**Hand-over after the visit to the regional hospital authority's central stores**

Porters push linen and supplies along basement corridors all day, and injuries are rising. The authority will tender for a low driverless robot that drives under a platform cart, couples with it, and tows or carries it. The cart is part of the supply.

What they need:
- Lift 500 kg, cart included (4,400 N of goods), at least 10 mm off the floor, to set carts down square in narrow bays.
- Porters load unevenly, sometimes one 70 kg crate at the end. Those carts must move too.
- 1 m/s fully loaded. 8 hours between charges, driving about a fifth of the time, from a 48 V battery.
- Aisles 1,000 mm wide. Turning on the spot, with the cart, at junctions 2.0 m wide.
- The robot alone parks in a recess 900 x 700 mm.
- Level, sealed floors with dips up to 8 mm; no ramps.
- Goods lifts take 750 kg for robot, cart and goods.
- Load floor at most 450 mm high and at least 1,100 x 700 mm, wiped daily with disinfectant.
- Porters still push carts by hand: grip 900 to 1,100 mm high, 400 N push.
- Carts are parked by hand, up to 10 mm out of place.
- People share the corridors. EN ISO 3691-4 applies; a loaded stop from full speed takes at most 1.6 m.
- One technician changes a flat battery in the corridor within 15 minutes.

We expect 200 sets a year. The tender's ceiling is 25,000 euro for robot and cart, and the cheapest compliant bid wins. The maker is a sheet-metal and machine shop. It can spend 10,000 euro on tooling for the whole product, and four fitters must finish one set a day.

## Design

## What the corridors ask of the machine

Sizes are in mm. I allow 150 kg for the robot and 50 kg for the cart; with 450 kg of goods, 650 kg rolls. Drive and brakes are sized for 720 kg, a tenth more.

- **Lifting:** 500 kg plus a 30 kg lift plate is 530 × 9.81 = 5.2 kN.
- **Driving:** 2% rolling drag and 0.25 m/s² ask 141 + 180 = 321 N.
- **Stopping:** 0.4 m/s² asks about 290 N, all through the drive wheels' grip.

## Choosing the layout

| Question | Option | At the brief's limits | Result |
|---|---|---|---|
| Steering | Steered wheel ahead, fixed axle 280 behind the centre | The handle's corner sweeps 2 × hypot(1,058, 371) = 2.24 m; with the cart the other way round, the tray still sweeps 2.0 m | Too wide |
| | Four omnidirectional wheels | Four drives instead of two | Too dear |
| | Two driven wheels on a middle axle | 2 × hypot(778, 371) = 1.72 m | Chosen |
| Grip | Spring-loaded drive wheels | No more grip with 500 kg lifted than when empty | Loses |
| | Wheel and castor on a rocker | Grip grows with load | Chosen |
| Lift | Scissor, arms at 10° | 5.2 / tan 10° = 29 kN of screw force | Too heavy |
| | Four screw jacks | Four screws to keep in step | Too dear |
| | Bell cranks, one screw | 5.2 × 60/65 = 4.8 kN | Chosen |
| Skin | Moulded shell | Large moulds would consume the tooling money | Fails |
| | Folded and rolled sheet | No moulds | Chosen |

The lift bay fills the middle 400 mm, with the battery ahead and the computer and controls behind; the servo drivers lie on the bay's floor. Over the bumpers the robot is 800 x 600.

## Keeping two treads on the floor

Each rocker pivots 170 ahead of its drive wheel and 130 behind its castor. Two more castors are fixed to the chassis at the rear. A central load puts 280/450 of itself on the pivots, and each rocker passes 130/300 of its share to its wheel. With a 200 N spring and the drive's own weight, the two treads carry about 770 N when towing and 2,100 N with 500 kg lifted. A towing stop therefore needs a friction of 290/770 = 0.38, and setting off 321/770 = 0.42.

Travel is 3.5° each way, or 170 × tan 3.5° = 10 at the wheel, between rubber buffers.

Each wheel needs 160 N × 0.08 m = 13 Nm. A 1.27 Nm servo through a 20:1 reducer gives 1.27 × 20 × 0.9 = 23 Nm. The reducer's own bearings, rated at 5 kN, carry the wheel. At 1 m/s the 160 wheel turns at 119 rpm and the motor at 2,390 of its 3,000 rpm.

## Raising the plate with one motor

The same servo, through a 10:1 reducer, turns a 25 x 5 ball screw. Its nut pushes a crosshead that works two pairs of bell cranks joined by rods, and four links raise the plate. Both crank arms swing together, so the force ratio stays near 60/65 over the 60 stroke. With a fifth lost in the pivots, the screw carries 6 kN of its rated 16.9, and the drive could raise 10 kN.

Four ground 20 mm posts in linear bushes guide the plate and take the towing pull. Using one servo type three times helps the price.

## Catching the cart

Two 25 mm pins with 45° noses enter 28 mm sockets whose mouths are 46 across, so a pin can start 20 aside. Each pin is straight for 23 and stands 11 beyond the start of the socket's straight bore. An 8 mm dip under the rocker pivots tips the robot about its rear castors and lowers the front pin by 8 × 550/450 = 9.8, which still leaves 1.2 there for wear and welding scatter; straight for only 16, it would slip out. Lowered, the pins stand 330 high and the cart's lowest plates 345, which leaves 15, or 7 with the cart in an 8 mm dip, less the loaded rails' sag, still to be worked out.

The first 45 of stroke brings the pads to the cart for towing; the last 15 lifts it. The chassis tips about its rocker pivots, so a cart is lifted only if its load's centre lies within 120 of the deck's middle and 250 above it. Any other is towed. A tilt sensor halts the robot beyond 1.5°. It can't feel that a load is tall, and the brakes bite as hard at any speed, so the safety controller holds every lifted cart to 0.1 m/s. Stopped dead from there, its motion can raise it by 0.1² / (2 × 9.81) = 0.5 mm. A load's centre 120 ahead and 700 above the deck lies 50 behind the pivots and 1,021 above them, and would have to rise hypot(50, 1,021) − 1,021 = 1.2 mm to go over, so it drops back. An 8 mm dip under the pivots brings it 1,021 × 8/450 = 18 nearer to them; with the 50 kg cart counted, the common centre still lies 62 − 18 = 44 behind and has to rise 0.9 mm. Longer runs are towed.

## A cart light enough for the goods lift

A 10 mm plate deck would weigh 80 kg. A 1.52 stainless tray weighs 14 kg and its frame of 34.9 square tube 22 kg, and the tray stands up to disinfectant without chlorine. On the cart's castors each rail takes 440 N from each of five cross members, so it sees 1,100 N × 597 − 440 N × 640 = 375 Nm, about 115 MPa at the middle rivet hole, of S355's 355; all the goods on the middle member would make it 200. A 400 N push puts 200 N × 608 = 122 Nm on each handle foot, 97 MPa.

## What the pieces are made of

| Pieces | Material | Process and what it asks |
|---|---|---|
| Base plate, walls, bulkheads, bridges | S235 | Laser, some folded, welded; pivot seats reamed and deck faces milled afterwards |
| Rockers, cranks, links, carriage | S235, zinc | Laser, most welded; bores finished after welding |
| Pivot pins, guide posts | C45 | Turned, hardened, ground; relief at each shoulder |
| Crosshead, screw housing | C45 | Milled from bar |
| Wheel hub | Aluminium 6061-T6 | Turned; grooved to key the tread |
| Tread | NBR rubber | Moulded on the hub |
| End covers, doors, hatches | DC01 | Laser, rolled corners; 5.5 holes for M4 take up scatter |
| Cart rails, ends, cross members | S355 tube | Sawn, welded |
| Cart legs, shoes, handle | S235 tube | Sawn, welded |
| Cart tray | Stainless 304 | Laser, folded, left bare |

Tooling comes down to a tread mould, a pad die and jigs. Servos, reducers, castors, ball screw, bushes, scanners and electronic units are bought; the control and lamp boards are made to drawing.

## People in the way

Two safety scanners at opposite corners look ahead beyond the cart. From 1 m/s the stop takes 1²/(2 × 0.4) = 1.25 m plus 0.15 m of delay. Pressure-sensing edges and two recessed stop buttons cut the drives at once. Under a cart nobody standing can reach the buttons, so its handle needs one too, linked by a safety-rated radio whose silence also stops the robot; this adds to the price.

## Power and cables

The 48 V, 20 Ah battery holds 960 Wh, a mean of 120 W over 8 hours. It feeds three servo drivers through a 50 A fuse and a contactor, and a 24 V converter through 7.5 A. Cables are tied into one trough through the lift bay and one on each guide deck. Motor leads hang in free loops, because the drives rock.

## Building one a day, and mending it

1. Weld the chassis, ream its pivots, mill its deck faces and coat it.
2. Fit rockers, castors and drives, then the electronics.
3. Slide in the screw drive from the front and lower in the cranks and guide decks, all built on the bench.
4. Add the carriage, then the door posts, which would have blocked the reamer.
5. Fit scanners, bumpers, covers, lift plate and doors; the battery goes in last.

For a battery change, four hatch screws, two battery screws and three plugs free an 11.5 kg pack.

## Check against the brief

| Target | Verdict |
|---|---|
| Lift 500 kg by 10 mm | Met on level floor for low, centred loads: 10 kN available for 5.2, 15 mm. Missed for tall or lopsided ones: may they be towed into their bays? |
| Uneven loads | By towing, whose grip is to be tested; they can't be lifted. Missed with castor brakes on: cart and crate press 120 × 9.81 = 1,177 N on the floor, the treads only 770. May porters park with brakes off and castors in line? |
| 1 m/s | Motor speed and torque suffice; towing grip to be tested; not for lifted carts, which are held to 0.1 m/s, so longer runs are towed |
| 8 hours | Not shown: the 24 V units take a mean of 63 W and towing 141 W / 5 = 28, which leaves 29 of the 120 for losses, lifting and ageing. Work these out, then test; if they come to more, the pack must grow |
| 1,000 mm aisle | Met for width: 800, or 935 with castor pedals swung out; speed there to be settled under the standard, as people can't pass |
| 2.0 m junction | Met: 1.72 m |
| 900 x 700 recess | Met: 800 x 600 |
| 8 mm dips | Met at the drive wheels: 10; at the front tow pin 11 − 9.8 = 1.2 of the full diameter stays in the bore, and the pins' hold in a dip is to be tested. Missed for a lifted cart: its front castors sink 8 × 855/450 = 15.2 and touch the floor, so the lift must rise further |
| 750 kg | To be weighed; 650 kg allowed for, but the pieces as drawn may come to some 20 kg more |
| Load floor | Met for size: 386 high, 401 lifted; 1,264 x 794 between the rims, all stainless, down to the six rivets, as wiping would rust zinc-plated ones; chlorine would pit the tray: which disinfectant is used? |
| Grip and 400 N push | Met: 1,018 high; 97 MPa, or 194 if one foot takes the whole push, of S235's 235; fatigue at the foot's weld is to be worked out |
| Cart 10 mm out | Within the pins' reach (20) when entering from the cart's side; missed from its end, where the bumpers pass under the shoes but the aerial clears them by only 13, so a cart 10 out leaves 3 for steering. The aerial must move inboard, which leaves 27 beside the doors. Crooked carts and drawing in a full, braked cart are to be tested |
| Stop in 1.6 m, EN ISO 3691-4 | 1.4 m calculated; to be tested; missed for the stop button, which a coupled cart must have within reach |
| Battery in 15 minutes | To be tested |
| 25,000 euro, tooling, one set a day | Not costed; sheet skin, one lift motor and a shared servo serve them. Quotes and a timed build are needed |

Weak spots to settle before release:
- Driving in from the cart's end leaves 13 between aerial and shoes, and the cart's castors must be in line.
- In an 8 mm dip only 1.2 mm of the front pin's full diameter stays in the socket's straight bore, and wear and welding scatter eat into that. A longer pin would take more of the 15 left under the cart; its length must be set from the weld tolerances.
- Towing grip is too thin for ramps; the brief has none, and the manual must rule them out.
- The scanners miss a wedge at each flank, so an entry into the field round it latches a stop until reset. The risk assessment must show that this suffices.
- At full current against a hard stop, the screw sees 19 kN, above its rating. Limit sensors 3 mm earlier make that a fault, not a duty, but the driver's limit must come down from 1.5 times rated current to 1, which gives 13 kN.

## A stop out of reach

The model that follows has no stop button on the cart. Still to be worked out are how a robot knows which cart's button to heed, where its receiver sits and how the button's battery is charged. The button, the buyer's answers and the changes named above hold up the release.

design.py (build123d, millimetres) builds the pieces and their assembly, and ends with product, the parts list, where each made piece names the folder of its shop programs. Its other words: bodies: what moves as one, the first standing still; joins: how the copies of a body hold; joints: a tree, each at 0 in the pose drawn; stops: copies that meet at the end of a range; loops: pins that close a linkage; couples: gears, screws, belts and cables; followers: pushed along until they touch; rolls: how it runs on the floor; springs: their two ends; cables: drawn only; order: each copy with the way it comes from, and how far; show: about six seconds of the product at work; along: threaded on before the wire is fixed; slings: cloth or cord fast to two bodies; carries: the load of its use; yearly: how many are made in a year; spec: the ratings, loads, sizes and flows of such a product; drives: what moves each axis; tools: tool points with their payload. Part 1 of 4:

FILE: design.py
"""Under-cart jacking AGV for 500 kg, engaged with its platform cart. x forward, y to the left, origin on the floor under the axle."""
import math
from functools import cache

from build123d import *


# ---- stock sheet and plate
T_SKIN, T_TRAY, T_TOP, T_CARRIER, T_BRACKET, T_PLATE, T_BASE, T_CARRIAGE, T_WALL, T_LINK = 1.52, 2.28, 3.04, 3.42, 4.76, 6.35, 7.94, 9.53, 12.7, 15.88
PITCH = {3: 0.5, 4: 0.7, 5: 0.8, 6: 1, 8: 1.25, 10: 1.5, 12: 1.75}
CLEAR = {3: 3.4, 4: 4.5, 5: 5.5, 6: 6.6, 8: 9, 10: 11, 12: 13}
SINK = 2.24  # ISO 10642 head over thread diameter
BOTH = (-1, 1)
FACING = 1  # stock on the faces that are milled after welding

# ---- shell
HALF_L, HALF_W, CORNER_R, SHELL_TOP, GROUND = 384, 284, 80, 274, 25
ARC_X, ARC_Y = HALF_L - CORNER_R, HALF_W - CORNER_R
BASE_TOP = GROUND + T_BASE
SEAM_X, SEAM_GAP, DOOR_BOTTOM = 150, 1.5, 48
SLOT_Z, SLOT_H, SLOT_LONG_X, SLOT_SHORT_X = 193, 26, 182, 256  # the scanner slot runs further along the side that has the laser
SLOT_EAR_Y, SHELF_LAP, SLOT_WEB = 250, 5, (-196, -190)
LAMP_X, LAMP_H = 290, 12
LAMP_RUN = ARC_X - LAMP_X
LAMP_BAND, LAMP_BOSS, LAMP_SCREW = 10, 54, (62, -5)
EDGE_H, EDGE_T, EDGE_X, EDGE_Z = 26, 16, 195, 46
EDGE_L = 2 * (ARC_X - EDGE_X + ARC_Y) + math.pi * CORNER_R
CAP_X, CAP_L, CAP_H = 173, 43, 37
AERIAL_X, AERIAL_BASE, AERIAL_L = 178, (30, 47), 110
STOP_ANGLE, STOP_Z, STOP_HOLE = -22, 155, 22.3  # round the corner that has no laser
STOP_SUNK, STOP_SPAN, STOP_POCKET = 18, 40, (56, 52)  # in its pocket the head stays 10 behind the bumper's face
POST_X, POST_W, POST_PITCH, POST_ROWS, POST_TAB_Y, POST_SCREW_Y = 152, 38, 22, (57, 250), 250, 260
POST_FOOT_Y, FOOT_SCREW_Y = 257, 265
RIM_X, RIM_H, CAP_SCREW_X = 173, 35, 183
CARRIER_W, CARRIER_SIDE_X, CARRIER_END_Y, EDGE_LEAD_X, LEAD_D = 18, 260, (-160, 0, 160), 220, 6
CARRIER_OUT, COVER_HOLE, FIT_GAP = T_CARRIER - T_SKIN, 5.5, 0.8  # wide holes and gaps take up the scatter of rolling and welding
AERIAL_SCREW_Z, AERIAL_THREAD, AERIAL_LEAD_Z, AERIAL_LEAD_HOLE = (76, 85), 7.5, 106, 10
JACK, JACK_BARREL, JACK_HOLE, JACK_NUT, JACK_ROOM, JACK_ROOM_R, JACK_WALL = (9, 12), (6.35, 11), 6.5, (8, 2), (16, 24, 13), 3, 3  # RP-SMA, 1/4-36
HATCH_Y, HATCH_Z, HATCH_H, HATCH_GAP, HATCH_PITCH, STRIP_W, STRIP_LAP = 162, 128, 118, 1, 90, 26, 16
CAMERA, CAMERA_Z, CAMERA_PITCH, CAMERA_WINDOW = (90, 25, 25), 246, 45, (80, 18)
CAMERA_BRACKET_W, CAMERA_TAB, CAMERA_TAB_SCREW = 120, 30, (336, 45)
CHARGE_Z, CHARGE_BLOCK, CHARGE_WINDOW, CHARGE_PITCH = 100, (150, 44, 6), (112, 36), 134
CONTACT, CONTACT_Y, CONTACT_PITCH = (44, 28), 30, 30
LUG_T, LUG_ARM, LUG_L, LOCK_WASHER = 1.2, 9.5, 16, (5.1, 9.2, 1.2)
PANEL_Y, PANEL_Z, PANEL_HOLE = {"Power button": -90, "Reset button": -132, "USB socket": 90, "Release key": 132, "Rescue socket": 174}, 246, 22.3
SPEAKER_Y, SPEAKER_Z, SPEAKER_PITCH = 105, 156, 42
PENDANT_Y, PENDANT_Z = -112, 165

# ---- chassis
WALL_Y, WALL_X, WALL_TOP, WALL_THREAD = 140, 200, 235, 14
BULKHEAD_Y, BULKHEAD_TOP, BULKHEAD_WINDOW, TIE_Y, TIE_Z, TIE_HOLE = 200, 233, (126, 50, 200), (20, 34, 66, 80, 112, 126), 217, 7
BAY_X = WALL_X + T_PLATE
DECK_Y, DECK_SCREW_X, DECK_EAR = (134, 228), (-130, -20, 20, 130), (196, 242)
DECK_SEAT, DECK_SEAT_PITCH = (24, 48, 15), 24  # a deck lies on its wall and on two seats, whose screws stand outboard of the guide bushes
DECK_SEAT_X, DECK_SEAT_Y = BAY_X + DECK_SEAT[0] / 2, BULKHEAD_Y - DECK_SEAT[1] / 2
DOWEL_D, DOWEL_L, DOWEL_OUT, DOWEL_FIT, DOWEL_SLOT = 6, 20, 9, 0.02, 10
CASTOR_X, CASTOR_Y, CASTOR_H, CASTOR_D, CASTOR_TRAIL, CASTOR_PLATE, CASTOR_PITCH, CASTOR_WELL = 280, 190, 100, 75, 20, 90, 70, 144
FRONT_CASTOR_X = 300  # far ahead of the rocker's pivot, so that the drive wheel takes two fifths of the pivot's load
BRIDGE_X, BRIDGE_BEND = 364, 10
BRACKET_BEND = 5

# ---- lasers. Each stands far out in its corner, turned so that its dead quarter lies behind the slot's wall
LASER_X, LASER_Y, LASER_Z, LASER_TURN = 320, 236, 144, 30
LASER_W, LASER_R, LASER_PITCH, LASER_SOCKET_Z = 80, 20, 44, 32
LASER_BASE_H, LASER_H, LASER_HOOD, LASER_GAP = 44, 86, (66, 60), 3
LASER_FLANGE, LASER_BEND, LASER_SCREW_Y, LASER_SCREW_Z = (155, 200, 213), 8, (166, 189), (181, 203)
SPRING_PIN_D, SPRING_PIN_L, SPRING_PIN_WALL = 4, 16, 0.8
LEVEL_X, LEVEL_Y, LEVEL_EAR, LASER_PLATE_R = (259, 362), (175, 262), 9, 38  # one turn of a levelling screw is half a degree; they travel 1.5 each way
LEVEL_OD, LEVEL_WIRE, LEVEL_COILS, LEVEL_FREE, LEVEL_L = 10, 1.4, 4, 18.5, 14
LOCK_OFFSET, LOCK_SCREW_L, KEY_HOLE, KEY_PLUG = 11, 20, 16, 19
SHELF_Z = LASER_Z + LEVEL_L

# ---- drive wheels
WHEEL_D, WHEEL_W, TRACK, RIM_D, RIM_BORE = 160, 50, 508, 136, 112
AXLE_Z = WHEEL_D / 2
HUB_ROOM, HUB_WEB, HUB_PILOT, HUB_PCD = 120, (32, 40), 32, 48
RIM_GROOVES, RIM_GROOVE = (8, 22, 36), (6, 2)  # the tread keys into them; the lands between are knurled
GEAR_PILOT, GEAR_FLANGE, GEAR_FLANGE_T, GEAR_PCD, GEAR_ADAPTER, WHEEL_RATIO = 80, 110, 8, 96, 27, 20
MOTOR_W, MOTOR_L, MOTOR_PILOT, MOTOR_PCD, MOTOR_SHAFT, MOTOR_CORNER, MOTOR_FLANGE_T = 60, 135, 50, 70, 14, 79, 8  # 60 mm servo flange
MOTOR_SOCKETS, MOTOR_SOCKET_X, MOTOR_SOCKET_DEEP = (-100, -124), 38, 5  # power and brake, encoder
MOTOR_NM, MOTOR_RPM, GEAR_YIELD = 1.27, 3000, 0.9

# ---- rockers and pivots; the chassis stands on the rear castors and on these pivots
# A cart is lifted with its load's centre within 120 of the deck's middle and 250 above it at most. Any other is towed on its own castors.
ROCKER_Y, PIVOT_X, ROCKER_DISC, ROCKER_CROWN, ROCKER_SWING = 207, 170, 60, 62, 3.5
ROCKER_MID = ROCKER_Y + T_WALL / 2
TUBE_D, TUBE_BORE, BOSS_L = 34.925, 22.225, 80
TUBE_HOLE, RELIEF, RELIEF_FLAT, ROOT_R = 35.1, 3, 1.2, 0.8
PIN_D, PIN_PLAY, PIN_L, PIN_FLANGE, PIN_FLANGE_T, PIN_PITCH = 20, 0.04, 30, 44, 5, 32
BUSH_OD, BUSH_L, BUSH_FLANGE, END_PLAY, BUSH_PRESS = 23, 16.5, 1.5, 0.5, 0.06
PIVOT_GAP = BUSH_FLANGE + END_PLAY
BOSS_Y = WALL_Y + T_WALL + PIVOT_GAP
LUG_Y = BOSS_Y + BOSS_L + PIVOT_GAP
ROCKER_PIN_L = math.floor(LUG_Y + T_WALL - WALL_Y)
BUFFER_X, BUFFER_D, BUFFER_H = 80, 25, 15  # one buffer stands under the rocker and ends the wheel's drop
BUMP_AT, BUMP_LUG_W, BUMP_LUG_R = (-11, 187), 60, 11  # the other hangs over the reducer and ends its rise
ROCKER_KEEL, ROCKER_TOE = 32, 212  # from under the pivot the lower edge rises both ways by the swing, to meet its buffer flat
SEAT_D, SEAT_T, SEAT_SPIGOT, SEAT_H, SEAT_THREAD = 25, 4, 17.4, 14, 13
SPRING_OD, SPRING_WIRE, SPRING_COILS, SPRING_FREE = 24, 3, 10, 108
SPRING_Z = AXLE_Z + ROCKER_CROWN + SEAT_T
SPRING_L = WALL_TOP - SEAT_T - SPRING_Z

# ---- lift: a ball screw on trunnions pushes two pairs of bell cranks
STROKE, RAISED, LOWERED_TOP = 60, 45, 300  # the top of the pads; the tow pins stand 30 higher
PAD, PAD_T, TOW_X, TOW_D, TOW_H, TOW_STUD, TOW_HOLE = (130, 440), 3, 270, 25, 33, 18, 12.2
PAD_R, PAD_HOLE, TOW_NECK, TOW_BARREL, TOW_TIP_R = 25, 30, (9.4, 4), 23, 4  # in a dip of 8 the front pin sinks 9.8, and its barrel stays 1.2 deep in the socket's bore
TOW_TIP = TOW_D - 2 * (TOW_H - TOW_BARREL)  # where the 45 degree cone would meet the top
PLATE, PLATE_R = (700, 500), 50
PLATE_Z = LOWERED_TOP + RAISED - PAD_T - T_PLATE
CARRIAGE_Z = PLATE_Z - T_CARRIAGE
PLATE_SCREWS = [(sx * 172, sy * y) for sx in BOTH for sy in BOTH for y in (40, 135)]
LIFTING_PITCH = (344, 220)  # four M10 threads for eye bolts, by which the robot is hoisted
SKIRT_INSET, SKIRT_FOLDS, SKIRT_DEEP, SKIRT_T, SKIRT_CUFF, OPENING = 2, 3, 18, 0.8, (6, 1), (412, 436)
GUIDE_X, GUIDE_Y, GUIDE_D, GUIDE_COLLAR, GUIDE_BORE, GUIDE_PCD, GUIDE_BUSH_L, GUIDE_FLANGE_T = 160, 185, 20, 31, 32, 43, 42, 8
GUIDE_PLAY, GUIDE_THREAD, POST_HEAD_ROOM, POST_SEAT = 0.01, 14, 17, (36, 0.5)
POST_Z = CARRIAGE_Z + POST_SEAT[1]
GUIDE_TOP = WALL_TOP + T_WALL + GUIDE_FLANGE_T
OVERRUN = 0.3  # the hard stops stand this far beyond the stroke
COLLAR_L = POST_Z - RAISED - GUIDE_TOP - OVERRUN
GUIDE_L = COLLAR_L + GUIDE_BUSH_L + STROKE + 2 * OVERRUN
WASHER_Z = POST_Z - GUIDE_L - T_WALL
FLAG_D, FLAG_Z, SENSOR_GAP, SENSOR_EARLY, SENSOR_SLOT = 48, WASHER_Z - T_WALL, 2, 3, (20, 12.5)
SENSOR_Z = (round(FLAG_Z - RAISED + SENSOR_EARLY), round(WASHER_Z + STROKE - RAISED - SENSOR_EARLY))  # the flag comes in front of each sensor 3 before its stop, and stays there
CRANK_X, CRANK_Z, CRANK_Y, LIFT_ARM, DRIVE_ARM, CRANK_HUB, CRANK_EYE = (-166, 54), 210, 80, 60, 65, 27, 17
LIFT_X, LINK_L, LINK_W, RIB_H, RIB_PIN = 110, 77, 31, 40, 24
CROSS_RIB_X, CROSS_RIB_Y, CROSS_RIB_H, CROSS_RIB_KNEE, CROSS_RIB_TIP = 147, 162, 36, 105, 14
ROD_L, CRANK_TUBE_L = CRANK_X[1] - CRANK_X[0], 2 * (WALL_Y - PIVOT_GAP)
EYE_D, EYE_BUSH, EYE_L, EYE_FLANGE, EYE_FLANGE_T, SHIM = 16, 18, 12, 24, 1, (22, 1)
SHOULDER, ROD_WAIST, SIDE_PLAY = 16, 22, 0.7  # the side play takes up the scatter of the welded forks
CROSSHEAD_SHOULDER, CROSSHEAD_SEAT = 50, 20  # the shoulder stands in a bored seat, which takes its bending
TRUNNION_X, TRUNNION_Z, TRUNNION_THREAD, TRUNNION_SEAT = -85, 150, 21, 14
TRUNNION_SHOULDER = SHOULDER + TRUNNION_SEAT
TRUNNION_KNEE = (-36, -82, 15)  # from the trunnion to where its lug runs out into a rib, and the radius there
HOUSING_W, HOUSING_H, HOUSING_BACK, HOUSING_FRONT, HOUSING_ROOM, HOUSING_PCD = 100, 76.2, -39, 51, 40, 90
HOUSING_THREAD, NUT_THREAD, CAP_W, LIFT_GEAR_W = 15, 13, 84, 76
BEARING_D, BEARING_W, JOURNAL = 47, 14, 20  # 7204
BEARING_Z = HOUSING_FRONT - 2 * BEARING_W
SCREW_D, SCREW_LEAD, SCREW_L, NUT_D, NUT_PCD, NUT_ANGLES = 25, 5, 150, 40, 51, (0, 45, 135, 180, 225, 315)  # DIN 69051 nut
CROSSHEAD_L, CROSSHEAD_H, CROSSHEAD_T = 2 * (CRANK_Y - EYE_FLANGE_T - SIDE_PLAY), 57.15, 38.1
COUPLING_D, COUPLING_Z, COUPLING_L, KEY_W, KEY_TOP, SET_SCREW_Z = 28, -35, 50, 5, 9.3, 40
LIFT_GEAR_L, LIFT_RATIO = 72, 10

# ---- electrics
BATTERY, BATTERY_X, BATTERY_Z, FOOT_T = (190, 240, 114), 280, 70, 3  # it slides out through the front hatch, over the rim
BATTERY_NOSE = BATTERY_X + BATTERY[0] / 2
BATTERY_RAIL_Y, BATTERY_EAR_Y, BATTERY_EAR_Z, BATTERY_EAR_W, BATTERY_NICHE = 95, 132, 92, 20, (40, 130, 70)
BATTERY_PLUGS, BATTERY_PLUG_H = {"data": (-46, 14), "power": (-7, 34), "charge": (42, 26)}, 12  # y and width of each socket in the niche
DRIVER, DRIVER_PITCH = (130, 60, 35), (122, 44)
DRIVER_AT, CONVERTER_AT = [(130, -90), (130, 90), (-130, -103)], (-130, 103)
CONTACTOR_AT, FUSE_AT, SWITCHGEAR_PITCH = (128, 0), (265, 0), 58
RESISTOR, RESISTOR_AT, RESISTOR_PITCH, RESISTOR_GLAND = (65, 48, 24), (-155, -200), (35, 37), 8
TILT, TILT_AT, TILT_PITCH = (50, 28, 22), (-70, -185), (41, 18)
TRAY, TRAY_X, TRAY_PITCH, MOUNT_H = (162, 230), -295, (146, 214), 15
TRAY_TOP = BASE_TOP + MOUNT_H + T_TRAY
COMPUTER, COMPUTER_AT, COMPUTER_PITCH = (130, 96, 45), (-300, 54), (121, 70)
SAFETY, SAFETY_AT, SAFETY_PITCH = (130, 46, 45), (-300, -79), (121, 32)
PORT, SAFETY_PORT = (16, 14, 8), (11, 14, 8)
COMPUTER_PORTS = {name: (x, y) for y, names in ((15, ("board", "speaker", "rear laser", "aerial")), (35, ("usb", "rear camera", "front camera", "front laser"))) for x, name in zip(range(-39, 40, 26), names)}
SAFETY_PORTS = {name: (x, y) for y, names in ((-11, ("pendant", "reset", "rear laser", "front edge", "front stop", "lift height", "tilt")),
                                              (11, ("board", "rear stop", "rear edge", "front laser", "contactor", "left speed", "right speed"))) for x, name in zip(range(-45, 46, 15), names)}
BOARD, BOARD_AT, BOARD_PITCH, BOARD_T, STANDOFF_H = (130, 56), (-295, -25), (122, 48), 1.6, 8
BOARD_Z = TRAY_TOP + STANDOFF_H
BOARD_PLUGS = {name: (x, y) for y, row in ((-22, {"button": -48, "key": -35, "rescue": -21, "release": -11, "lamp 1": 4, "lamp 2": 14, "lamp 3": 24, "lamp 4": 34}),
                                           (21, {"supply": -49, "computer": -35, "safety": -10, "drives": 22, "battery": 41, "precharge": 52})) for name, x in row.items()}
MIDDLE_TROUGH, MIDDLE_TROUGH_X, SIDE_TROUGH, SIDE_TROUGH_Y = (240, 72, 30), -50, (452, 26, 18), 229  # length, width, height
TROUGH_END, TROUGH_TIE = 13, (4, 60)  # screws from the ends; holes for cable ties and their pitch
LAMP_BOARD, LAMP_BOARD_T = [(33, -54), (46, -54), (62, -30), (62, 30), (46, 54), (33, 54)], 1

# ---- cart
CART_L, CART_W, CART_TUBE, CART_WALL, CART_TUBE_R, CART_TRAY_H = 1270, 800, 34.925, 1.9, 3, 35
FRAME_WALL, FRAME_R = 3, 4
CART_Z = LOWERED_TOP + RAISED + T_BRACKET
CART_TOP = CART_Z + CART_TUBE
RAIL_L, END_L, CROSS_L = CART_L - CART_TUBE, CART_W - CART_TUBE, CART_W - 2 * CART_TUBE
CROSS_X, RIVET_X, RIVET_HOLE, HITCH = (-420, -220, 0, 220, 420), (-590, 0, 590), 4.9, (140, 460)
SOCKET_D, SOCKET_MOUTH, SOCKET_OD, SOCKET_H, SOCKET_HOLE = 28, 46, 50.8, 16, 51.1  # the 45 degree mouth draws in a pin that stands 20 aside
LEG, WRAP_T, WRAP_H = (76.2, 38.1), 0.5, 180
SHOE, SHOE_WALL, SHOE_R = (120, 88.9, 25.4), 4.76, 6
CART_CASTOR_H, CART_WHEEL_D, CART_TRAIL, CART_CASTOR_PITCH = 128, 100, 38, (80, 60)
NUT_BAR = (20, 76)
SHOE_X, SHOE_Y = (CART_L - SHOE[0]) / 2, (CART_W - SHOE[1]) / 2
LEG_Z = CART_CASTOR_H + SHOE[2]
HANDLE_D, HANDLE_KNEE, HANDLE_LEAN, HANDLE_L, BAR_D, BAR_AT, BAR_HOLE, BAR_SHORT = 31.75, 550, 13, 480, 22.225, 155, 22.5, 9
RIB_PRESS = 0.04  # what a plug's ribs keep of their oversize
HANDLE_SOCKET, HANDLE_SOCKET_H = 38.1, 60
HANDLE_X, HANDLE_Y = (CART_L + HANDLE_SOCKET) / 2, 355

LOW, HIGH = (Align.CENTER, Align.CENTER, Align.MIN), (Align.CENTER, Align.CENTER, Align.MAX)
UP, DOWN = (0, 0, 1), (0, 0, -1)


# ================================================================ sketching aids
def polar(r, degrees):
    return r * math.cos(math.radians(degrees)), r * math.sin(math.radians(degrees))


def ring(d, count, start=0):
    return [polar(d / 2, start + 360 * k / count) for k in range(count)]


def grid(dx, dy, centre=(0, 0)):
    return [(centre[0] + sx * dx / 2, centre[1] + sy * dy / 2) for sx in BOTH for sy in BOTH]


def rounded(corners):
    """A face through corners (x, y) or (x, y, radius)."""
    points, spans = [Vector(c[0], c[1]) for c in corners], []
    for k, corner in enumerate(corners):
        p, r = points[k], corner[2] if len(corner) > 2 else 0
        a, b = (points[k - 1] - p).normalized(), (points[(k + 1) % len(points)] - p).normalized()
        half = math.acos(max(-1, min(1, a.dot(b)))) / 2
        spans.append((p + a * (r / math.tan(half)), p + (a + b).normalized() * (r / math.sin(half) - r), p + b * (r / math.tan(half))) if r else (p,))
    edges = []
    for here, after in zip(spans, spans[1:] + spans[:1]):
        edges += [Edge.make_three_point_arc(*here)] if len(here) == 3 else []
        edges += [Edge.make_line(here[-1], after[0])] if (after[0] - here[-1]).length > 1e-6 else []
    face = Face(Wire(edges))
    return face if face.normal_at().Z > 0 else -face


def folded(path, t, r):
    """The section of a sheet folded with inside radius r; it lies to the left of the path's corners."""
    points, near, far = [Vector(p) for p in path], [], []
    ways = [(b - a).normalized() for a, b in zip(points, points[1:])]
    for p, a, b in zip(points, ways[:1] + ways, ways + ways[-1:]):
        turn, left = a.cross(b).Z, Vector(-a.Y - b.Y, a.X + b.X) / (1 + a.dot(b))
        radii = (0, 0) if abs(turn) < 1e-9 else (r + t, r) if turn > 0 else (r, r + t)
        near.append((p.X, p.Y, radii[0]))
        far.append((p.X + t * left.X, p.Y + t * left.Y, radii[1]))
    return rounded(near + far[::-1])


def lever(circles):
    """The outline that wraps circles (x, y, radius), given anticlockwise."""
    runs = []
    for (x, y, r), (u, v, s) in zip(circles, circles[1:] + circles[:1]):
        way = math.degrees(math.atan2(v - y, u - x) - math.acos((r - s) / math.hypot(u - x, v - y)))
        runs.append((way, Vector(x, y) + Vector(polar(r, way)), Vector(u, v) + Vector(polar(s, way))))
    edges = []
    for (x, y, r), before, after in zip(circles, runs[-1:] + runs, runs):
        middle = Vector(x, y) + Vector(polar(r, before[0] + (after[0] - before[0]) % 360 / 2))
        edges += [Edge.make_three_point_arc(before[2], middle, after[1]), Edge.make_line(*after[1:])]
    return Face(Wire(edges))


def at(origin, z=UP, x=None):
    """A place whose z axis points along z."""
    return Location(Plane(origin, x or ((0, 1, 0) if abs(z[0]) > 0.5 else (1, 0, 0)), z))


def pierce(spots, d):
    with Locations(*spots):
        Circle(d / 2, mode=Mode.SUBTRACT)


def window(x0, y0, x1, y1, r=0):
    add(rounded([(x0, y0, r), (x1, y0, r), (x1, y1, r), (x0, y1, r)]), mode=Mode.SUBTRACT)


def drill(places, d, depth):
    """Holes that go in along -z of each place."""
    with Locations(*places):
        Cylinder(d / 2, depth, align=HIGH, mode=Mode.SUBTRACT)


def blind_tap(places, size, depth):
    """Threads at their major diameter, with the tap drill three pitches deeper."""
    core, deep = round(size - PITCH[size] + 0.01, 1), depth + 3 * PITCH[size]
    drill(places, size, depth)
    drill(places, core, deep)
    with Locations(*[place * Pos(0, 0, -deep) for place in places]):
        Cone(0, core / 2, 0.3 * core, align=HIGH, mode=Mode.SUBTRACT)


def countersink(places, size, thickness):
    """Through holes along -z of each place, for ISO 10642 heads."""
    with Locations(*places):
        CounterSinkHole(CLEAR[size] / 2, SINK * size / 2, thickness, 90)


def round_bar(d, z0, z1, mode=Mode.ADD):
    with Locations((0, 0, z0)):
        Cylinder(d / 2, z1 - z0, align=LOW, mode=mode)


def on_top(spots, z):
    return [Pos(x, y, z) for x, y in spots]


def beneath(spots):
    return [at((x, y, 0), DOWN) for x, y in spots]


def u_path(inset, x):
    """Round the front end of the shell, from x on the right side to x on the left."""
    return [(x, inset - HALF_W), (HALF_L - inset, inset - HALF_W), (HALF_L - inset, HALF_W - inset), (x, HALF_W - inset)]


def on_side(x, side, z, out=0):
    return at((x, side * (HALF_W + out), z), (0, side, 0))


def on_end(y, z, out=0):
    return at((HALF_L + out, y, z), (1, 0, 0))


# ================================================================ hole patterns that two pieces share
GUIDES = grid(2 * GUIDE_X, 2 * GUIDE_Y)
BUFFERS = [(BUFFER_X, s * ROCKER_MID) for s in BOTH]
LIFTING_HOLES = grid(*LIFTING_PITCH)
DRIVER_HOLES = [p for c in DRIVER_AT for p in grid(*DRIVER_PITCH, c)]
CONVERTER_HOLES = grid(*DRIVER_PITCH, CONVERTER_AT)
SWITCHGEAR_HOLES = [(x, y + s * SWITCHGEAR_PITCH / 2) for x, y in (CONTACTOR_AT, FUSE_AT) for s in BOTH]
UNIT_HOLES = DRIVER_HOLES + CONVERTER_HOLES + SWITCHGEAR_HOLES + grid(*RESISTOR_PITCH, RESISTOR_AT) + grid(*TILT_PITCH, TILT_AT)
TRAY_HOLES = grid(*TRAY_PITCH, (TRAY_X, 0))
TROUGH_HOLES = [[(s * (length / 2 - TROUGH_END), 0) for s in BOTH] for length, _, _ in (MIDDLE_TROUGH, SIDE_TROUGH)]
BASE_TROUGH_HOLES = [(MIDDLE_TROUGH_X + x, y) for x, y in TROUGH_HOLES[0]]
DECK_TROUGH_HOLES = [(x, SIDE_TROUGH_Y + y) for x, y in TROUGH_HOLES[1]]
COMPUTER_HOLES = grid(*COMPUTER_PITCH, COMPUTER_AT)
SAFETY_HOLES = grid(*SAFETY_PITCH, SAFETY_AT)
BOARD_HOLES = grid(*BOARD_PITCH, BOARD_AT)
CASTOR_SPOTS = [(x, s * CASTOR_Y) for x in (-CASTOR_X, FRONT_CASTOR_X) for s in BOTH]
CASTOR_HOLES = grid(CASTOR_PITCH, CASTOR_PITCH)
PIN_HOLES = [(s * PIN_PITCH / 2, 0) for s in BOTH]
WALL_PIVOTS = [(PIVOT_X, AXLE_Z), *[(x, CRANK_Z) for x in CRANK_X]]
WALL_PIN_HOLES = [(x + u, z) for x, z in WALL_PIVOTS for u, _ in PIN_HOLES]
WALL_TOP_HOLES = [at((x, WALL_TOP, T_WALL / 2), (0, 1, 0)) for x in DECK_SCREW_X]
DECK_HOLES = [(x, WALL_Y + T_WALL / 2) for x in DECK_SCREW_X]
SEAT_BOLT, SEAT_DOWEL = [(0, DECK_SEAT_PITCH / 2)], [(0, -DECK_SEAT_PITCH / 2)]
DECK_BOLT_HOLES, DECK_DOWEL_HOLES = [[(s * DECK_SEAT_X, DECK_SEAT_Y + y) for s in BOTH] for _, y in SEAT_BOLT + SEAT_DOWEL]
GUIDE_HOLES = ring(GUIDE_PCD, 4, 45)
DECK_BUSH_HOLES = [(s * GUIDE_X + x, GUIDE_Y + y) for s in BOTH for x, y in GUIDE_HOLES]
GEAR_HOLES, HUB_HOLES, MOTOR_HOLES, HOUSING_HOLES = ring(GEAR_PCD, 6), ring(HUB_PCD, 6), ring(MOTOR_PCD, 4, 45), ring(HOUSING_PCD, 4, 45)
NUT_HOLES = [polar(NUT_PCD / 2, a) for a in NUT_ANGLES]
LASER_HOLES = [(LASER_X + x, LASER_Y + y) for x, y in ring(LASER_PITCH * math.sqrt(2), 4, LASER_TURN + 45)]
BRACKET_HOLES, BRACKET_PIN_HOLES = list(zip(LASER_SCREW_Y, LASER_SCREW_Z)), list(zip(LASER_SCREW_Y, LASER_SCREW_Z[::-1]))
LEVEL_HOLES = [(LEVEL_X[0], LEVEL_Y[0]), (LEVEL_X[1], LEVEL_Y[0]), (LEVEL_X[0], LEVEL_Y[1])]  # pivot, pitch, roll
LOCK_HOLES = [(LEVEL_X[1], LEVEL_Y[0] - LOCK_OFFSET), (LEVEL_X[0] - LOCK_OFFSET, LEVEL_Y[1])]
KEY_HOLES = [((x + u) / 2, (y + v) / 2) for (x, y), (u, v) in zip(LEVEL_HOLES[1:], LOCK_HOLES)]  # with the covers on, a long key reaches pitch, roll and their locks from above, beside the lift plate
TOP_KEY_HOLES = [(s * x, s * y) for s in BOTH for x, y in KEY_HOLES]
LAMP_HOLES = [LAMP_SCREW, LAMP_SCREW[::-1]]
LAMP_PLACES = [Pos(sx * ARC_X, sy * ARC_Y, SHELL_TOP - LAMP_H) * Rot(0, 0, turn) for sx, sy, turn in ((1, 1, 0), (-1, 1, 90), (-1, -1, 180), (1, -1, 270))]
TOP_LAMP_HOLES = [tuple((place * Pos(x, y)).position)[:2] for place in LAMP_PLACES for x, y in LAMP_HOLES]
TOP_HOLES = grid(2 * POST_X, 2 * POST_SCREW_Y) + grid(2 * CAMERA_TAB_SCREW[0], 2 * CAMERA_TAB_SCREW[1])
DOOR_SCREW_X, COVER_SCREW_X = POST_X - POST_PITCH / 2, POST_X + POST_PITCH / 2
FOOT_HOLES = [spot for x in (DOOR_SCREW_X, COVER_SCREW_X) for spot in grid(2 * x, 2 * FOOT_SCREW_Y)]
CAP_Z = EDGE_Z - EDGE_H / 2
CHARGE_HOLES = [(s * CHARGE_PITCH / 2, 0) for s in BOTH]
CONTACT_HOLES = [(s * CONTACT_PITCH / 2, 0) for s in BOTH]
CONTACTS = [(s * CONTACT_Y, 0) for s in BOTH]
BLOCK_CONTACT_HOLES = [(x + u, 0) for x, _ in CONTACTS for u, _ in CONTACT_HOLES]
STRIP_Y = HATCH_Y - STRIP_LAP + STRIP_W / 2
STRIP_HOLES = [((STRIP_LAP - STRIP_W - HATCH_GAP) / 2, s * HATCH_PITCH / 2) for s in BOTH]
HATCH_HOLES = [(s * (STRIP_Y + u), v) for s in BOTH for u, v in STRIP_HOLES]
SPEAKER_HOLES = grid(SPEAKER_PITCH, SPEAKER_PITCH)
CART_RIVETS = [(x, s * END_L / 2) for x in RIVET_X for s in BOTH]


def carrier_holes(out):
    return [*[on_side(CARRIER_SIDE_X, s, EDGE_Z, out) for s in BOTH], *[on_end(y, EDGE_Z, out) for y in CARRIER_END_Y]]


def rim_holes():
    return carrier_holes(-T_SKIN) + [on_side(CAP_SCREW_X, s, POST_ROWS[0], -T_SKIN) for s in BOTH]


def edge_lead(out):
    return [on_side(EDGE_LEAD_X, -1, EDGE_Z, out)]


# ================================================================ chassis
def make_base_plate():
    with BuildPart() as plate:
        with BuildSketch():
            RectangleRounded(2 * HALF_L, 2 * HALF_W, CORNER_R)
            pierce(CASTOR_SPOTS, CASTOR_WELL)
            for s in BOTH:  # notches for wheel and rocker
                add(rounded([(x, s * y, r) for x, y, r in ((-78, 300, 0), (-78, 225, 5), (-52, 225, 0), (-52, 203, 5), (52, 203, 5), (52, 225, 0), (78, 225, 5), (78, 300, 0))]), mode=Mode.SUBTRACT)
            pierce(UNIT_HOLES + TRAY_HOLES + BASE_TROUGH_HOLES, 4)
            pierce(BUFFERS, 6)
        extrude(amount=T_BASE)
        countersink(beneath(FOOT_HOLES), 5, T_BASE)
    return plate.part


def make_side_wall(stock=0):
    """Its top edge is milled in the welded chassis, in one plane with the deck seats."""
    with BuildPart() as wall:
        with BuildSketch():
            add(rounded([(-WALL_X, BASE_TOP), (-44, BASE_TOP), (-44, 128, 12), (44, 128, 12), (44, BASE_TOP), (WALL_X, BASE_TOP), (WALL_X, WALL_TOP + stock), (-WALL_X, WALL_TOP + stock)]))
            window(-175, 70, -66, 172, 12)  # windows for the lift's pivot screws
            window(54, 131, 175, 175, 12)
            pierce(WALL_PIVOTS, PIN_D)
            pierce(WALL_PIN_HOLES, 5)
        extrude(amount=T_WALL)
        blind_tap(WALL_TOP_HOLES, 6, WALL_THREAD)
    return wall.part


def bulkhead(sensors):
    with BuildPart() as plate:
        with BuildSketch():
            add(rounded([(-BULKHEAD_Y, BASE_TOP), (BULKHEAD_Y, BASE_TOP), (BULKHEAD_Y, BULKHEAD_TOP), (-BULKHEAD_Y, BULKHEAD_TOP)]))
            window(-BULKHEAD_WINDOW[0], BULKHEAD_WINDOW[1], BULKHEAD_WINDOW[0], BULKHEAD_WINDOW[2], 12)
            pierce(BRACKET_HOLES, 6)
            pierce(BRACKET_PIN_HOLES, SPRING_PIN_D)
            pierce([(s * y, TIE_Z) for s in BOTH for y in TIE_Y], TIE_HOLE)  # for cable ties
            if sensors:  # each is set for height between its two nuts
                with Locations(*[(-GUIDE_Y, z) for z in SENSOR_Z]):
                    SlotOverall(*SENSOR_SLOT, rotation=90, mode=Mode.SUBTRACT)
        extrude(amount=T_PLATE)
    return plate.part


def make_front_bulkhead():
    return bulkhead(False)


def make_rear_bulkhead():
    return bulkhead(True)


def make_rocker_lug():
    foot = BASE_TOP - AXLE_Z
    with BuildPart() as lug:
        with BuildSketch():
            add(rounded([(-24, foot), (24, foot), (24, 24, 14), (-24, 24, 14)]))
            pierce([(0, 0)], PIN_D)
        extrude(amount=T_WALL)
    return lug.part


def make_buffer_lug():
    """Its origin is the buffer's stud; its wide end is welded to the side wall, above the motor."""
    root, half = WALL_Y + T_WALL - BUMP_AT[1], BUMP_LUG_W / 2
    with BuildPart() as lug:
        with BuildSketch():
            add(rounded([(-half, root), (half, root), (BUMP_LUG_R, BUMP_LUG_R, BUMP_LUG_R), (-BUMP_LUG_R, BUMP_LUG_R, BUMP_LUG_R)]))
            pierce([(0, 0)], 6)
        extrude(amount=T_WALL)
    return lug.part


def make_deck_seat(stock=0):
    with BuildPart() as seat:
        with BuildSketch():
            Rectangle(*DECK_SEAT[:2])
            pierce(SEAT_BOLT, 8)
            pierce(SEAT_DOWEL, DOWEL_D - DOWEL_FIT)
        extrude(amount=DECK_SEAT[2] + stock)
    return seat.part


def make_battery_rail():
    with BuildPart() as rail:
        with BuildSketch():
            add(rounded([(BAY_X, BASE_TOP), (BATTERY_NOSE - 5, BASE_TOP), (BATTERY_NOSE - 5, BATTERY_Z, 8), (BAY_X, BATTERY_Z)]))
        extrude(amount=T_PLATE)
    return rail.part


def make_battery_post():
    """Its origin is the screw that holds one of the battery's ears."""
    half, foot = BATTERY_EAR_W / 2, BASE_TOP - BATTERY_EAR_Z
    with BuildPart() as post:
        with BuildSketch():
            add(rounded([(-half, foot), (half, foot), (half, half, 5), (-half, half, 5)]))
            pierce([(0, 0)], 6)
        extrude(amount=T_PLATE)
    return post.part


def make_trunnion_lug():
    """Its foot runs back as a rib to the rear bulkhead's sill, so that the screw's thrust doesn't rock it on the base plate."""
    foot, sill, heel = BASE_TOP - TRUNNION_Z, BULKHEAD_WINDOW[1] - TRUNNION_Z, -WALL_X - TRUNNION_X
    with BuildPart() as lug:
        with BuildSketch():
            add(rounded([(heel, foot), (45, foot), (15, 19, 16), (-15, 19, 16), TRUNNION_KNEE, (heel, sill)]))
            pierce([(0, 0)], EYE_BUSH)
        extrude(amount=T_WALL)
    return lug.part


def make_castor_bridge():
    """Its origin is the castor's swivel axis, on the floor."""
    leg, top = CASTOR_X - BRIDGE_X, CASTOR_H + T_BASE
    with BuildPart() as bridge:
        with BuildSketch(Plane.XZ):
            add(folded([(CASTOR_X - BAY_X, top), (leg, top), (leg, BASE_TOP)], T_BASE, BRIDGE_BEND))
        extrude(amount=CASTOR_PLATE / 2, both=True)
        drill(on_top(CASTOR_HOLES, top), 8, T_BASE)
    return bridge.part


def make_rim():
    with BuildPart() as rim:
        with BuildSketch(Plane.XY.offset(BASE_TOP)):
            add(folded(u_path(T_SKIN, RIM_X), T_BRACKET, CORNER_R - T_SKIN - T_BRACKET))
        extrude(amount=RIM_H)
        drill(rim_holes(), 4, T_BRACKET)
        drill(edge_lead(-T_SKIN), LEAD_D, T_BRACKET)
    return rim.part


def post_holes():
    return [on_side(s * POST_PITCH / 2, 1, z, -T_SKIN) for s in BOTH for z in POST_ROWS] + [Pos(0, POST_SCREW_Y, SHELL_TOP)]


POST_FOOT_HOLES = [at((s * POST_PITCH / 2, FOOT_SCREW_Y, BASE_TOP), DOWN) for s in BOTH]


def make_door_post():
    """It stands across the pivots' axes, so it is screwed on once their seats are reamed and the pins are in."""
    with BuildPart() as post:
        with BuildSketch(Plane.YZ):
            add(folded([(POST_FOOT_Y, BASE_TOP), (HALF_W - T_SKIN, BASE_TOP), (HALF_W - T_SKIN, SHELL_TOP), (POST_TAB_Y, SHELL_TOP)], T_BRACKET, BRACKET_BEND))
        extrude(amount=POST_W / 2, both=True)
        drill(post_holes(), 4, T_BRACKET)
        drill(POST_FOOT_HOLES, 5, T_BRACKET)
    return post.part


def make_guide_deck(slotted=True):
    """One dowel locates it in a round hole; the other only clocks it, in a slot."""
    (near, far), (ear_x, ear_y), end = DECK_Y, DECK_EAR, BAY_X + DECK_SEAT[0]
    with BuildPart() as deck:
        with BuildSketch():
            half = [(end, near, 5), (end, ear_y, 5), (ear_x, ear_y, 5), (ear_x, 215, 8), (128, 215, 15), (95, 172, 15), (45, 172, 15), (18, far, 12)]
            add(rounded(half + [(-x, y, r) for x, y, r in half[::-1]]))
            pierce([(s * GUIDE_X, GUIDE_Y) for s in BOTH], GUIDE_BORE)
            pierce(DECK_BUSH_HOLES, 5)
            pierce(DECK_HOLES, CLEAR[6])
            pierce(DECK_BOLT_HOLES, CLEAR[8])
            pierce(DECK_DOWEL_HOLES[:1], DOWEL_D + DOWEL_FIT)
            if slotted:
                with Locations(DECK_DOWEL_HOLES[1]):
                    SlotOverall(DOWEL_SLOT, DOWEL_D + DOWEL_FIT, mode=Mode.SUBTRACT)
            pierce(DECK_TROUGH_HOLES, 4)
            pierce([(0, ROCKER_MID)], 6)
        extrude(amount=T_WALL)
    return deck.part


def flange_holes(spots):
    return [at((BAY_X + T_PLATE, y, z), (1, 0, 0)) for y, z in spots]


def make_laser_bracket():
    """Pinned and screwed to the bulkhead; its shelf reaches round two sides of the laser."""
    y0, y1, top = LASER_FLANGE
    (inner_x, outer_x), (inner_y, outer_y) = [[v + LEVEL_EAR for v in pair] for pair in (LEVEL_X, LEVEL_Y)]
    back = inner_x - (inner_y - y0)
    with BuildPart() as bracket:
        with BuildSketch(Plane.XZ):
            add(folded([(BAY_X, top), (BAY_X, SHELF_Z), (HALF_L, SHELF_Z)], T_PLATE, LASER_BEND))
        extrude(amount=-HALF_W)
        with BuildSketch():
            add(rounded([(WALL_X, y0), (outer_x, y0, LEVEL_EAR), (outer_x, inner_y, LEVEL_EAR), (inner_x, inner_y, LASER_R), (inner_x, outer_y, LEVEL_EAR), (back, outer_y, LEVEL_EAR), (back, y1, 5), (WALL_X, y1)]))
        extrude(amount=top, mode=Mode.INTERSECT)
        countersink(on_top(LEVEL_HOLES, SHELF_Z + T_PLATE), 5, T_PLATE)
        drill(on_top(LOCK_HOLES, SHELF_Z + T_PLATE), 5, T_PLATE)
        drill(flange_holes(BRACKET_HOLES), CLEAR[6], T_PLATE)
        drill(flange_holes(BRACKET_PIN_HOLES), SPRING_PIN_D, T_PLATE)
    return bracket.part


def make_laser_plate():
    """It hangs under the bracket on three screws, which springs keep taut while it is levelled; two set screws then press on it and lock all three."""
    pivot, pitch, _, pitch_lock, roll_lock = [(x, y, LEVEL_EAR) for x, y in LEVEL_HOLES + LOCK_HOLES]
    with BuildPart() as plate:
        with BuildSketch():
            add(lever([pivot, pitch_lock, pitch, (LASER_X, LASER_Y, LASER_PLATE_R), roll_lock]))
            pierce(LEVEL_HOLES, 5)
        extrude(amount=T_BRACKET)
        countersink(beneath(LASER_HOLES), 5, T_BRACKET)
    return plate.part


def coil_spring(outside, wire, length):
    with BuildPart() as spring:
        round_bar(outside, 0, length)
        round_bar(outside - 2 * wire, 0, length, Mode.SUBTRACT)
    return spring.part


def make_levelling_spring():
    return coil_spring(LEVEL_OD, LEVEL_WIRE, LEVEL_L)


def make_electronics_tray():
    with BuildPart() as tray:
        with BuildSketch():
            with Locations((TRAY_X, 0)):
                RectangleRounded(*TRAY, 6)
            pierce(TRAY_HOLES + COMPUTER_HOLES + SAFETY_HOLES, CLEAR[4])
            pierce(BOARD_HOLES, CLEAR[3])
        extrude(amount=T_TRAY)
    return tray.part


def trough(size, screws):
    """An open channel along x, into which the cables are tied."""
    (length, width, height), (tie, pitch) = size, TROUGH_TIE
    with BuildPart() as channel:
        with BuildSketch(Plane.YZ):
            add(folded([(-width / 2, height), (-width / 2, 0), (width / 2, 0), (width / 2, height)], T_SKIN, T_SKIN))
        extrude(amount=length / 2, both=True)
        drill(on_top(screws, T_SKIN), CLEAR[4], T_SKIN)
        with BuildSketch(Plane.XZ):
            with Locations((0, height - 1.5 * tie)):
                with GridLocations(pitch, 0, round(length / pitch), 1):
                    Circle(tie / 2)
        extrude(amount=width, both=True, mode=Mode.SUBTRACT)
    return channel.part


def make_middle_trough():
    return trough(MIDDLE_TROUGH, TROUGH_HOLES[0])


def make_side_trough():
    return trough(SIDE_TROUGH, TROUGH_HOLES[1])


def make_control_board():
    with BuildPart() as board:
        with BuildSketch():
            Rectangle(*BOARD)
            pierce(grid(*BOARD_PITCH), 3.2)
        extrude(amount=BOARD_T)
    return board.part


# ================================================================ rockers and wheels
ROCKER_SEAT_HOLE = [at((0, ROCKER_CROWN, T_WALL / 2), (0, 1, 0))]


def make_rocker():
    """Its origin is the wheel's axle; the castor pad lies in the step at its far end."""
    pad_x, pad_z, nose = FRONT_CASTOR_X - CASTOR_PLATE / 2, CASTOR_H - AXLE_Z, FRONT_CASTOR_X + 30
    keel = [(x, abs(x - PIVOT_X) * math.tan(math.radians(ROCKER_SWING)) - ROCKER_KEEL) for x in (0, PIVOT_X, ROCKER_TOE)]
    with BuildPart() as rocker:
        with BuildSketch():
            Circle(ROCKER_DISC)
            window(-ROCKER_DISC, -ROCKER_DISC - 1, ROCKER_DISC, GROUND - AXLE_Z)
            add(rounded([*keel, (pad_x, pad_z), (pad_x, pad_z + T_WALL), (nose, pad_z + T_WALL), (nose, 42, 5), (230, 52, 40), (110, 34, 60), (0, 34)]))
            add(rounded([(-22, 45), (22, 45), (17, ROCKER_CROWN, 4), (-17, ROCKER_CROWN, 4)]))
            pierce([(0, 0)], GEAR_PILOT)
            pierce(GEAR_HOLES, 8)
            pierce([(PIVOT_X, 0)], TUBE_HOLE)
        extrude(amount=T_WALL)
        blind_tap(ROCKER_SEAT_HOLE, 6, SEAT_THREAD)
    return rocker.part


def pivot_tube(length, through=False):
    """Bored at both ends, or right through, for two flanged bushes."""
    with BuildPart() as tube:
        with BuildSketch(Plane.XZ):
            step = [] if through else [(TUBE_BORE / 2, length / 2 - BUSH_L), (BUSH_OD / 2, length / 2 - BUSH_L)]
            half = [*step, (BUSH_OD / 2, length / 2 - 1), (BUSH_OD / 2 + 1, length / 2), (TUBE_D / 2, length / 2)]
            add(rounded(half + [(r, -z) for r, z in half[::-1]]))
        revolve(axis=Axis.Z)
    return tube.part


def make_rocker_boss():
    """Its bore is cut in one pass after it is welded into the rocker."""
    return pivot_tube(BOSS_L, through=True)


def make_castor_pad():
    with BuildPart() as pad:
        with BuildSketch():
            RectangleRounded(CASTOR_PLATE, CASTOR_PLATE, 6)
            pierce(CASTOR_HOLES, 8)
        extrude(amount=T_WALL)
    return pad.part


def flanged_pin(length):
    """The flange seats at z = 0; the ground shank points to -z, with a relief under the flange."""
    r = (PIN_D - PIN_PLAY) / 2
    with BuildPart() as pin:
        with BuildSketch(Plane.XZ):
            add(rounded([(0, -length), (r - 1, -length), (r, 1 - length), (r, -RELIEF), (r - ROOT_R, -RELIEF_FLAT), (r - ROOT_R, 0, ROOT_R), (PIN_FLANGE / 2, 0), (PIN_FLANGE / 2, PIN_FLANGE_T - 0.5), (PIN_FLANGE / 2 - 0.5, PIN_FLANGE_T), (0, PIN_FLANGE_T)]))
        revolve(axis=Axis.Z)
        drill(on_top(PIN_HOLES, PIN_FLANGE_T), CLEAR[5], PIN_FLANGE_T)
    return pin.part


def make_pivot_pin():
    return flanged_pin(PIN_L)


def make_rocker_pin():
    """It goes from inside through wall, boss and lug."""
    return flanged_pin(ROCKER_PIN_L)


def make_spring_seat():
    with BuildPart() as seat:
        round_bar(SEAT_D, 0, SEAT_T)
        round_bar(SEAT_SPIGOT, SEAT_T, SEAT_H)
        chamfer(seat.edges().group_by(Axis.Z)[-1], 1)
        drill([Pos(0, 0, SEAT_H)], CLEAR[6], SEAT_H)
    return seat.part


def make_rocker_spring():
    return coil_spring(SPRING_OD, SPRING_WIRE, SPRING_L)


def rim_grooves():
    with BuildSketch(Plane.XZ) as grooves:
        with Locations(*[(RIM_D / 2, z) for z in RIM_GROOVES]):
            Rectangle(RIM_GROOVE[1], RIM_GROOVE[0], align=(Align.MAX, Align.MIN))
    return grooves.sketch


def make_wheel_hub():
    """z = 0 is the inner edge; the reducer lies in the room behind the web."""
    with BuildPart() as hub:
        round_bar(RIM_D, 0, WHEEL_W)
        round_bar(HUB_ROOM, 0, HUB_WEB[0], Mode.SUBTRACT)
        round_bar(RIM_BORE, HUB_WEB[1], WHEEL_W, Mode.SUBTRACT)
        round_bar(HUB_PILOT, 0, WHEEL_W, Mode.SUBTRACT)
        circles = hub.edges().filter_by(GeomType.CIRCLE)
        chamfer([e for e in circles if (round(2 * e.radius), round(e.arc_center.Z)) in ((HUB_ROOM, 0), (RIM_BORE, WHEEL_W), (HUB_PILOT, HUB_WEB[0]))], 1)
        revolve(rim_grooves(), Axis.Z, mode=Mode.SUBTRACT)
        drill(on_top(HUB_HOLES, HUB_WEB[1]), CLEAR[6], HUB_WEB[1] - HUB_WEB[0])
    return hub.part


def make_tread():
    with BuildPart() as tread:
        with BuildSketch(Plane.XZ):
            add(rounded([(RIM_D / 2, 0), (WHEEL_D / 2, 0, 4), (WHEEL_D / 2, WHEEL_W, 4), (RIM_D / 2, WHEEL_W)]))
        revolve(axis=Axis.Z)
        revolve(rim_grooves(), Axis.Z)
    return tread.part


# ================================================================ lift
def make_crank_tube():
    return pivot_tube(CRANK_TUBE_L)

def bell_crank(lower_eye):
    with BuildPart() as crank:
        with BuildSketch():
            add(lever([(0, 0, CRANK_HUB), (0, -DRIVE_ARM, CRANK_EYE), (LIFT_ARM, 0, CRANK_EYE)]))
            pierce([(0, 0)], TUBE_HOLE)
            pierce([(LIFT_ARM, 0)], EYE_BUSH)
            pierce([(0, -DRIVE_ARM)], lower_eye)
        extrude(amount=T_WALL)
    return crank.part


def make_drive_crank():
    return bell_crank(EYE_BUSH)


def make_follower_crank():
    return bell_crank(12)


def make_lift_link():
    with BuildPart() as link:
        with BuildSketch():
            with Locations((LINK_L / 2, 0)):
                SlotCenterToCenter(LINK_L, LINK_W)
            pierce([(0, 0), (LINK_L, 0)], 12)
        extrude(amount=T_LINK)
    return link.part


def make_coupling_rod():
    """Its waist clears the link screw's head when the lift is down."""
    with BuildPart() as rod:
        with BuildSketch():
            with Locations((ROD_L / 2, 0)):
                SlotCenterToCenter(ROD_L, LINK_W)
            for s in BOTH:
                window(LINK_W / 2, s * ROD_WAIST / 2, ROD_L - LINK_W / 2, s * 2 * LINK_W, 20)
            pierce([(0, 0), (ROD_L, 0)], EYE_BUSH)
        extrude(amount=T_WALL)
    return rod.part


def trunnion_holes(width):
    return [at((s * width / 2, 0, 0), (s, 0, 0)) for s in BOTH]


def make_crosshead():
    """The ball screw runs along z, the trunnion axis along x."""
    with BuildPart() as head:
        Box(CROSSHEAD_L, CROSSHEAD_H, CROSSHEAD_T)
        Hole(NUT_D / 2)
        drill(trunnion_holes(CROSSHEAD_L), EYE_D, CROSSHEAD_SEAT)
        circles = head.edges().filter_by(GeomType.CIRCLE)
        chamfer([circles.sort_by(Axis.Z)[0], circles.sort_by(Axis.X)[0], circles.sort_by(Axis.X)[-1]], 0.5)
        blind_tap([at((x, y, -CROSSHEAD_T / 2), DOWN) for x, y in NUT_HOLES], 6, NUT_THREAD)
        blind_tap(trunnion_holes(CROSSHEAD_L - 2 * CROSSHEAD_SEAT), 12, TRUNNION_THREAD)
    return head.part


def make_screw_housing():
    """Each trunnion's shoulder stands in a bored seat, which takes the thrust and its bending; the thread only holds it there."""
    with BuildPart() as housing:
        with Locations((0, 0, HOUSING_BACK)):
            Box(HOUSING_W, HOUSING_H, HOUSING_FRONT - HOUSING_BACK, align=LOW)
        round_bar(HOUSING_ROOM, HOUSING_BACK, BEARING_Z, Mode.SUBTRACT)  # also the seat of the reducer's pilot
        round_bar(BEARING_D, BEARING_Z, HOUSING_FRONT, Mode.SUBTRACT)
        drill(trunnion_holes(HOUSING_W), EYE_D, TRUNNION_SEAT)
        circles = housing.edges().filter_by(GeomType.CIRCLE)
        chamfer([circles.sort_by(axis)[end] for axis in (Axis.X, Axis.Z) for end in (0, -1)], 0.5)
        blind_tap(on_top(HOUSING_HOLES, HOUSING_FRONT) + [at((x, y, HOUSING_BACK), DOWN) for x, y in HOUSING_HOLES], 6, HOUSING_THREAD)
        drill(trunnion_holes(HOUSING_W), 12, HOUSING_W / 2)
    return housing.part


def make_bearing_cap():
    with BuildPart() as cap:
        with BuildSketch():
            RectangleRounded(CAP_W, CAP_W, 8)
            pierce([(0, 0)], HOUSING_ROOM)
            pierce(HOUSING_HOLES, CLEAR[6])
        extrude(amount=T_PLATE)
    return cap.part


def keyway(z0, z1):
    with Locations((KEY_TOP / 2, 0, z0)):
        Box(KEY_TOP, KEY_W, z1 - z0, align=LOW, mode=Mode.SUBTRACT)


COUPLING_SET_HOLE = [at((-COUPLING_D / 2, 0, SET_SCREW_Z), (-1, 0, 0))]


def make_coupling():
    with BuildPart() as sleeve:
        round_bar(COUPLING_D, 0, COUPLING_L)
        round_bar(MOTOR_SHAFT, 0, COUPLING_L, Mode.SUBTRACT)
        chamfer(sleeve.edges().filter_by(GeomType.CIRCLE), 0.5)
        keyway(0, COUPLING_L)  # DIN 6885, 5 x 5
        drill(COUPLING_SET_HOLE, 5, COUPLING_D / 2)
    return sleeve.part


def make_carriage():
    with BuildPart() as plate:
        with BuildSketch():
            quarter = [(196, 208, 15), (128, 208, 15), (110, 108, 15)]
            right = [(x, -y, r) for x, y, r in quarter[::-1]] + quarter
            add(rounded(right + [(-x, -y, r) for x, y, r in right]))
            window(-140, -70, 140, 70, 15)
            pierce(PLATE_SCREWS, 6)
            pierce(LIFTING_HOLES, 10)
            pierce(GUIDES, CLEAR[8])  # each post finds its bush before its screw is tightened
        extrude(amount=T_CARRIAGE)
        drill([at((x, y, 0), DOWN) for x, y in GUIDES], *POST_SEAT)  # milled in one plane after welding, so that the posts stand parallel
    return plate.part


def make_carriage_rib():
    with BuildPart() as rib:
        with BuildSketch():
            half = [(CROSS_RIB_X, 0, 0), (CROSS_RIB_X, -CROSS_RIB_H, 0), (LIFT_X + 20, -RIB_H, 15), (LIFT_X - 20, -RIB_H, 15), (60, -26, 15)]
            add(rounded(half + [(-x, y, r) for x, y, r in half[::-1]]))
            pierce([(s * LIFT_X, -RIB_PIN) for s in BOTH], EYE_BUSH)
        extrude(amount=T_WALL)
    return rib.part


def make_cross_rib():
    """It runs across the ends of both ribs and out to the guide posts, and keeps these upright when the lift presses on its stops."""
    with BuildPart() as rib:
        with BuildSketch():
            half = [(CROSS_RIB_Y, 0, 0), (CROSS_RIB_Y, -CROSS_RIB_TIP, 5), (CROSS_RIB_KNEE, -CROSS_RIB_H, 15)]
            add(rounded(half + [(-x, y, r) for x, y, r in half[::-1]]))
        extrude(amount=T_WALL)
    return rib.part


GUIDE_END_HOLES = [Pos(0, 0, 0), at((0, 0, -GUIDE_L), DOWN)]


def make_guide_post():
    """It hangs from z = 0; its collar is the lift's lower stop."""
    r = (GUIDE_D - GUIDE_PLAY) / 2
    with BuildPart() as post:
        with BuildSketch(Plane.XZ):
            add(rounded([(0, -GUIDE_L), (r - 1, -GUIDE_L), (r, 1 - GUIDE_L), (r, -COLLAR_L - RELIEF), (r - ROOT_R, -COLLAR_L - RELIEF_FLAT), (r - ROOT_R, -COLLAR_L, ROOT_R), (GUIDE_COLLAR / 2, -COLLAR_L), (GUIDE_COLLAR / 2, -0.5), (GUIDE_COLLAR / 2 - 0.5, 0), (0, 0)]))
        revolve(axis=Axis.Z)
        blind_tap(GUIDE_END_HOLES, 8, GUIDE_THREAD)
    return post.part


def thick_washer(d):
    with BuildPart() as washer:
        with BuildSketch():
            Circle(d / 2)
            pierce([(0, 0)], CLEAR[8])
        extrude(amount=T_WALL)
    return washer.part


def make_stop_washer():
    return thick_washer(GUIDE_BORE)


def make_sensor_flag():
    """It stands out beyond stop washer and bush, so that the limit sensors see it alone."""
    return thick_washer(FLAG_D)


def make_top_plate():
    with BuildPart() as plate:
        with BuildSketch():
            RectangleRounded(*PLATE, PLATE_R)
            pierce([(s * TOW_X, 0) for s in BOTH], TOW_HOLE)
            pierce(GUIDES, POST_HEAD_ROOM)
            pierce(LIFTING_HOLES, CLEAR[10])
        extrude(amount=T_PLATE)
        with Locations(*on_top(PLATE_SCREWS, T_PLATE)):
            CounterSinkHole(CLEAR[6] / 2, SINK * 3, counter_sink_angle=90)
    return plate.part
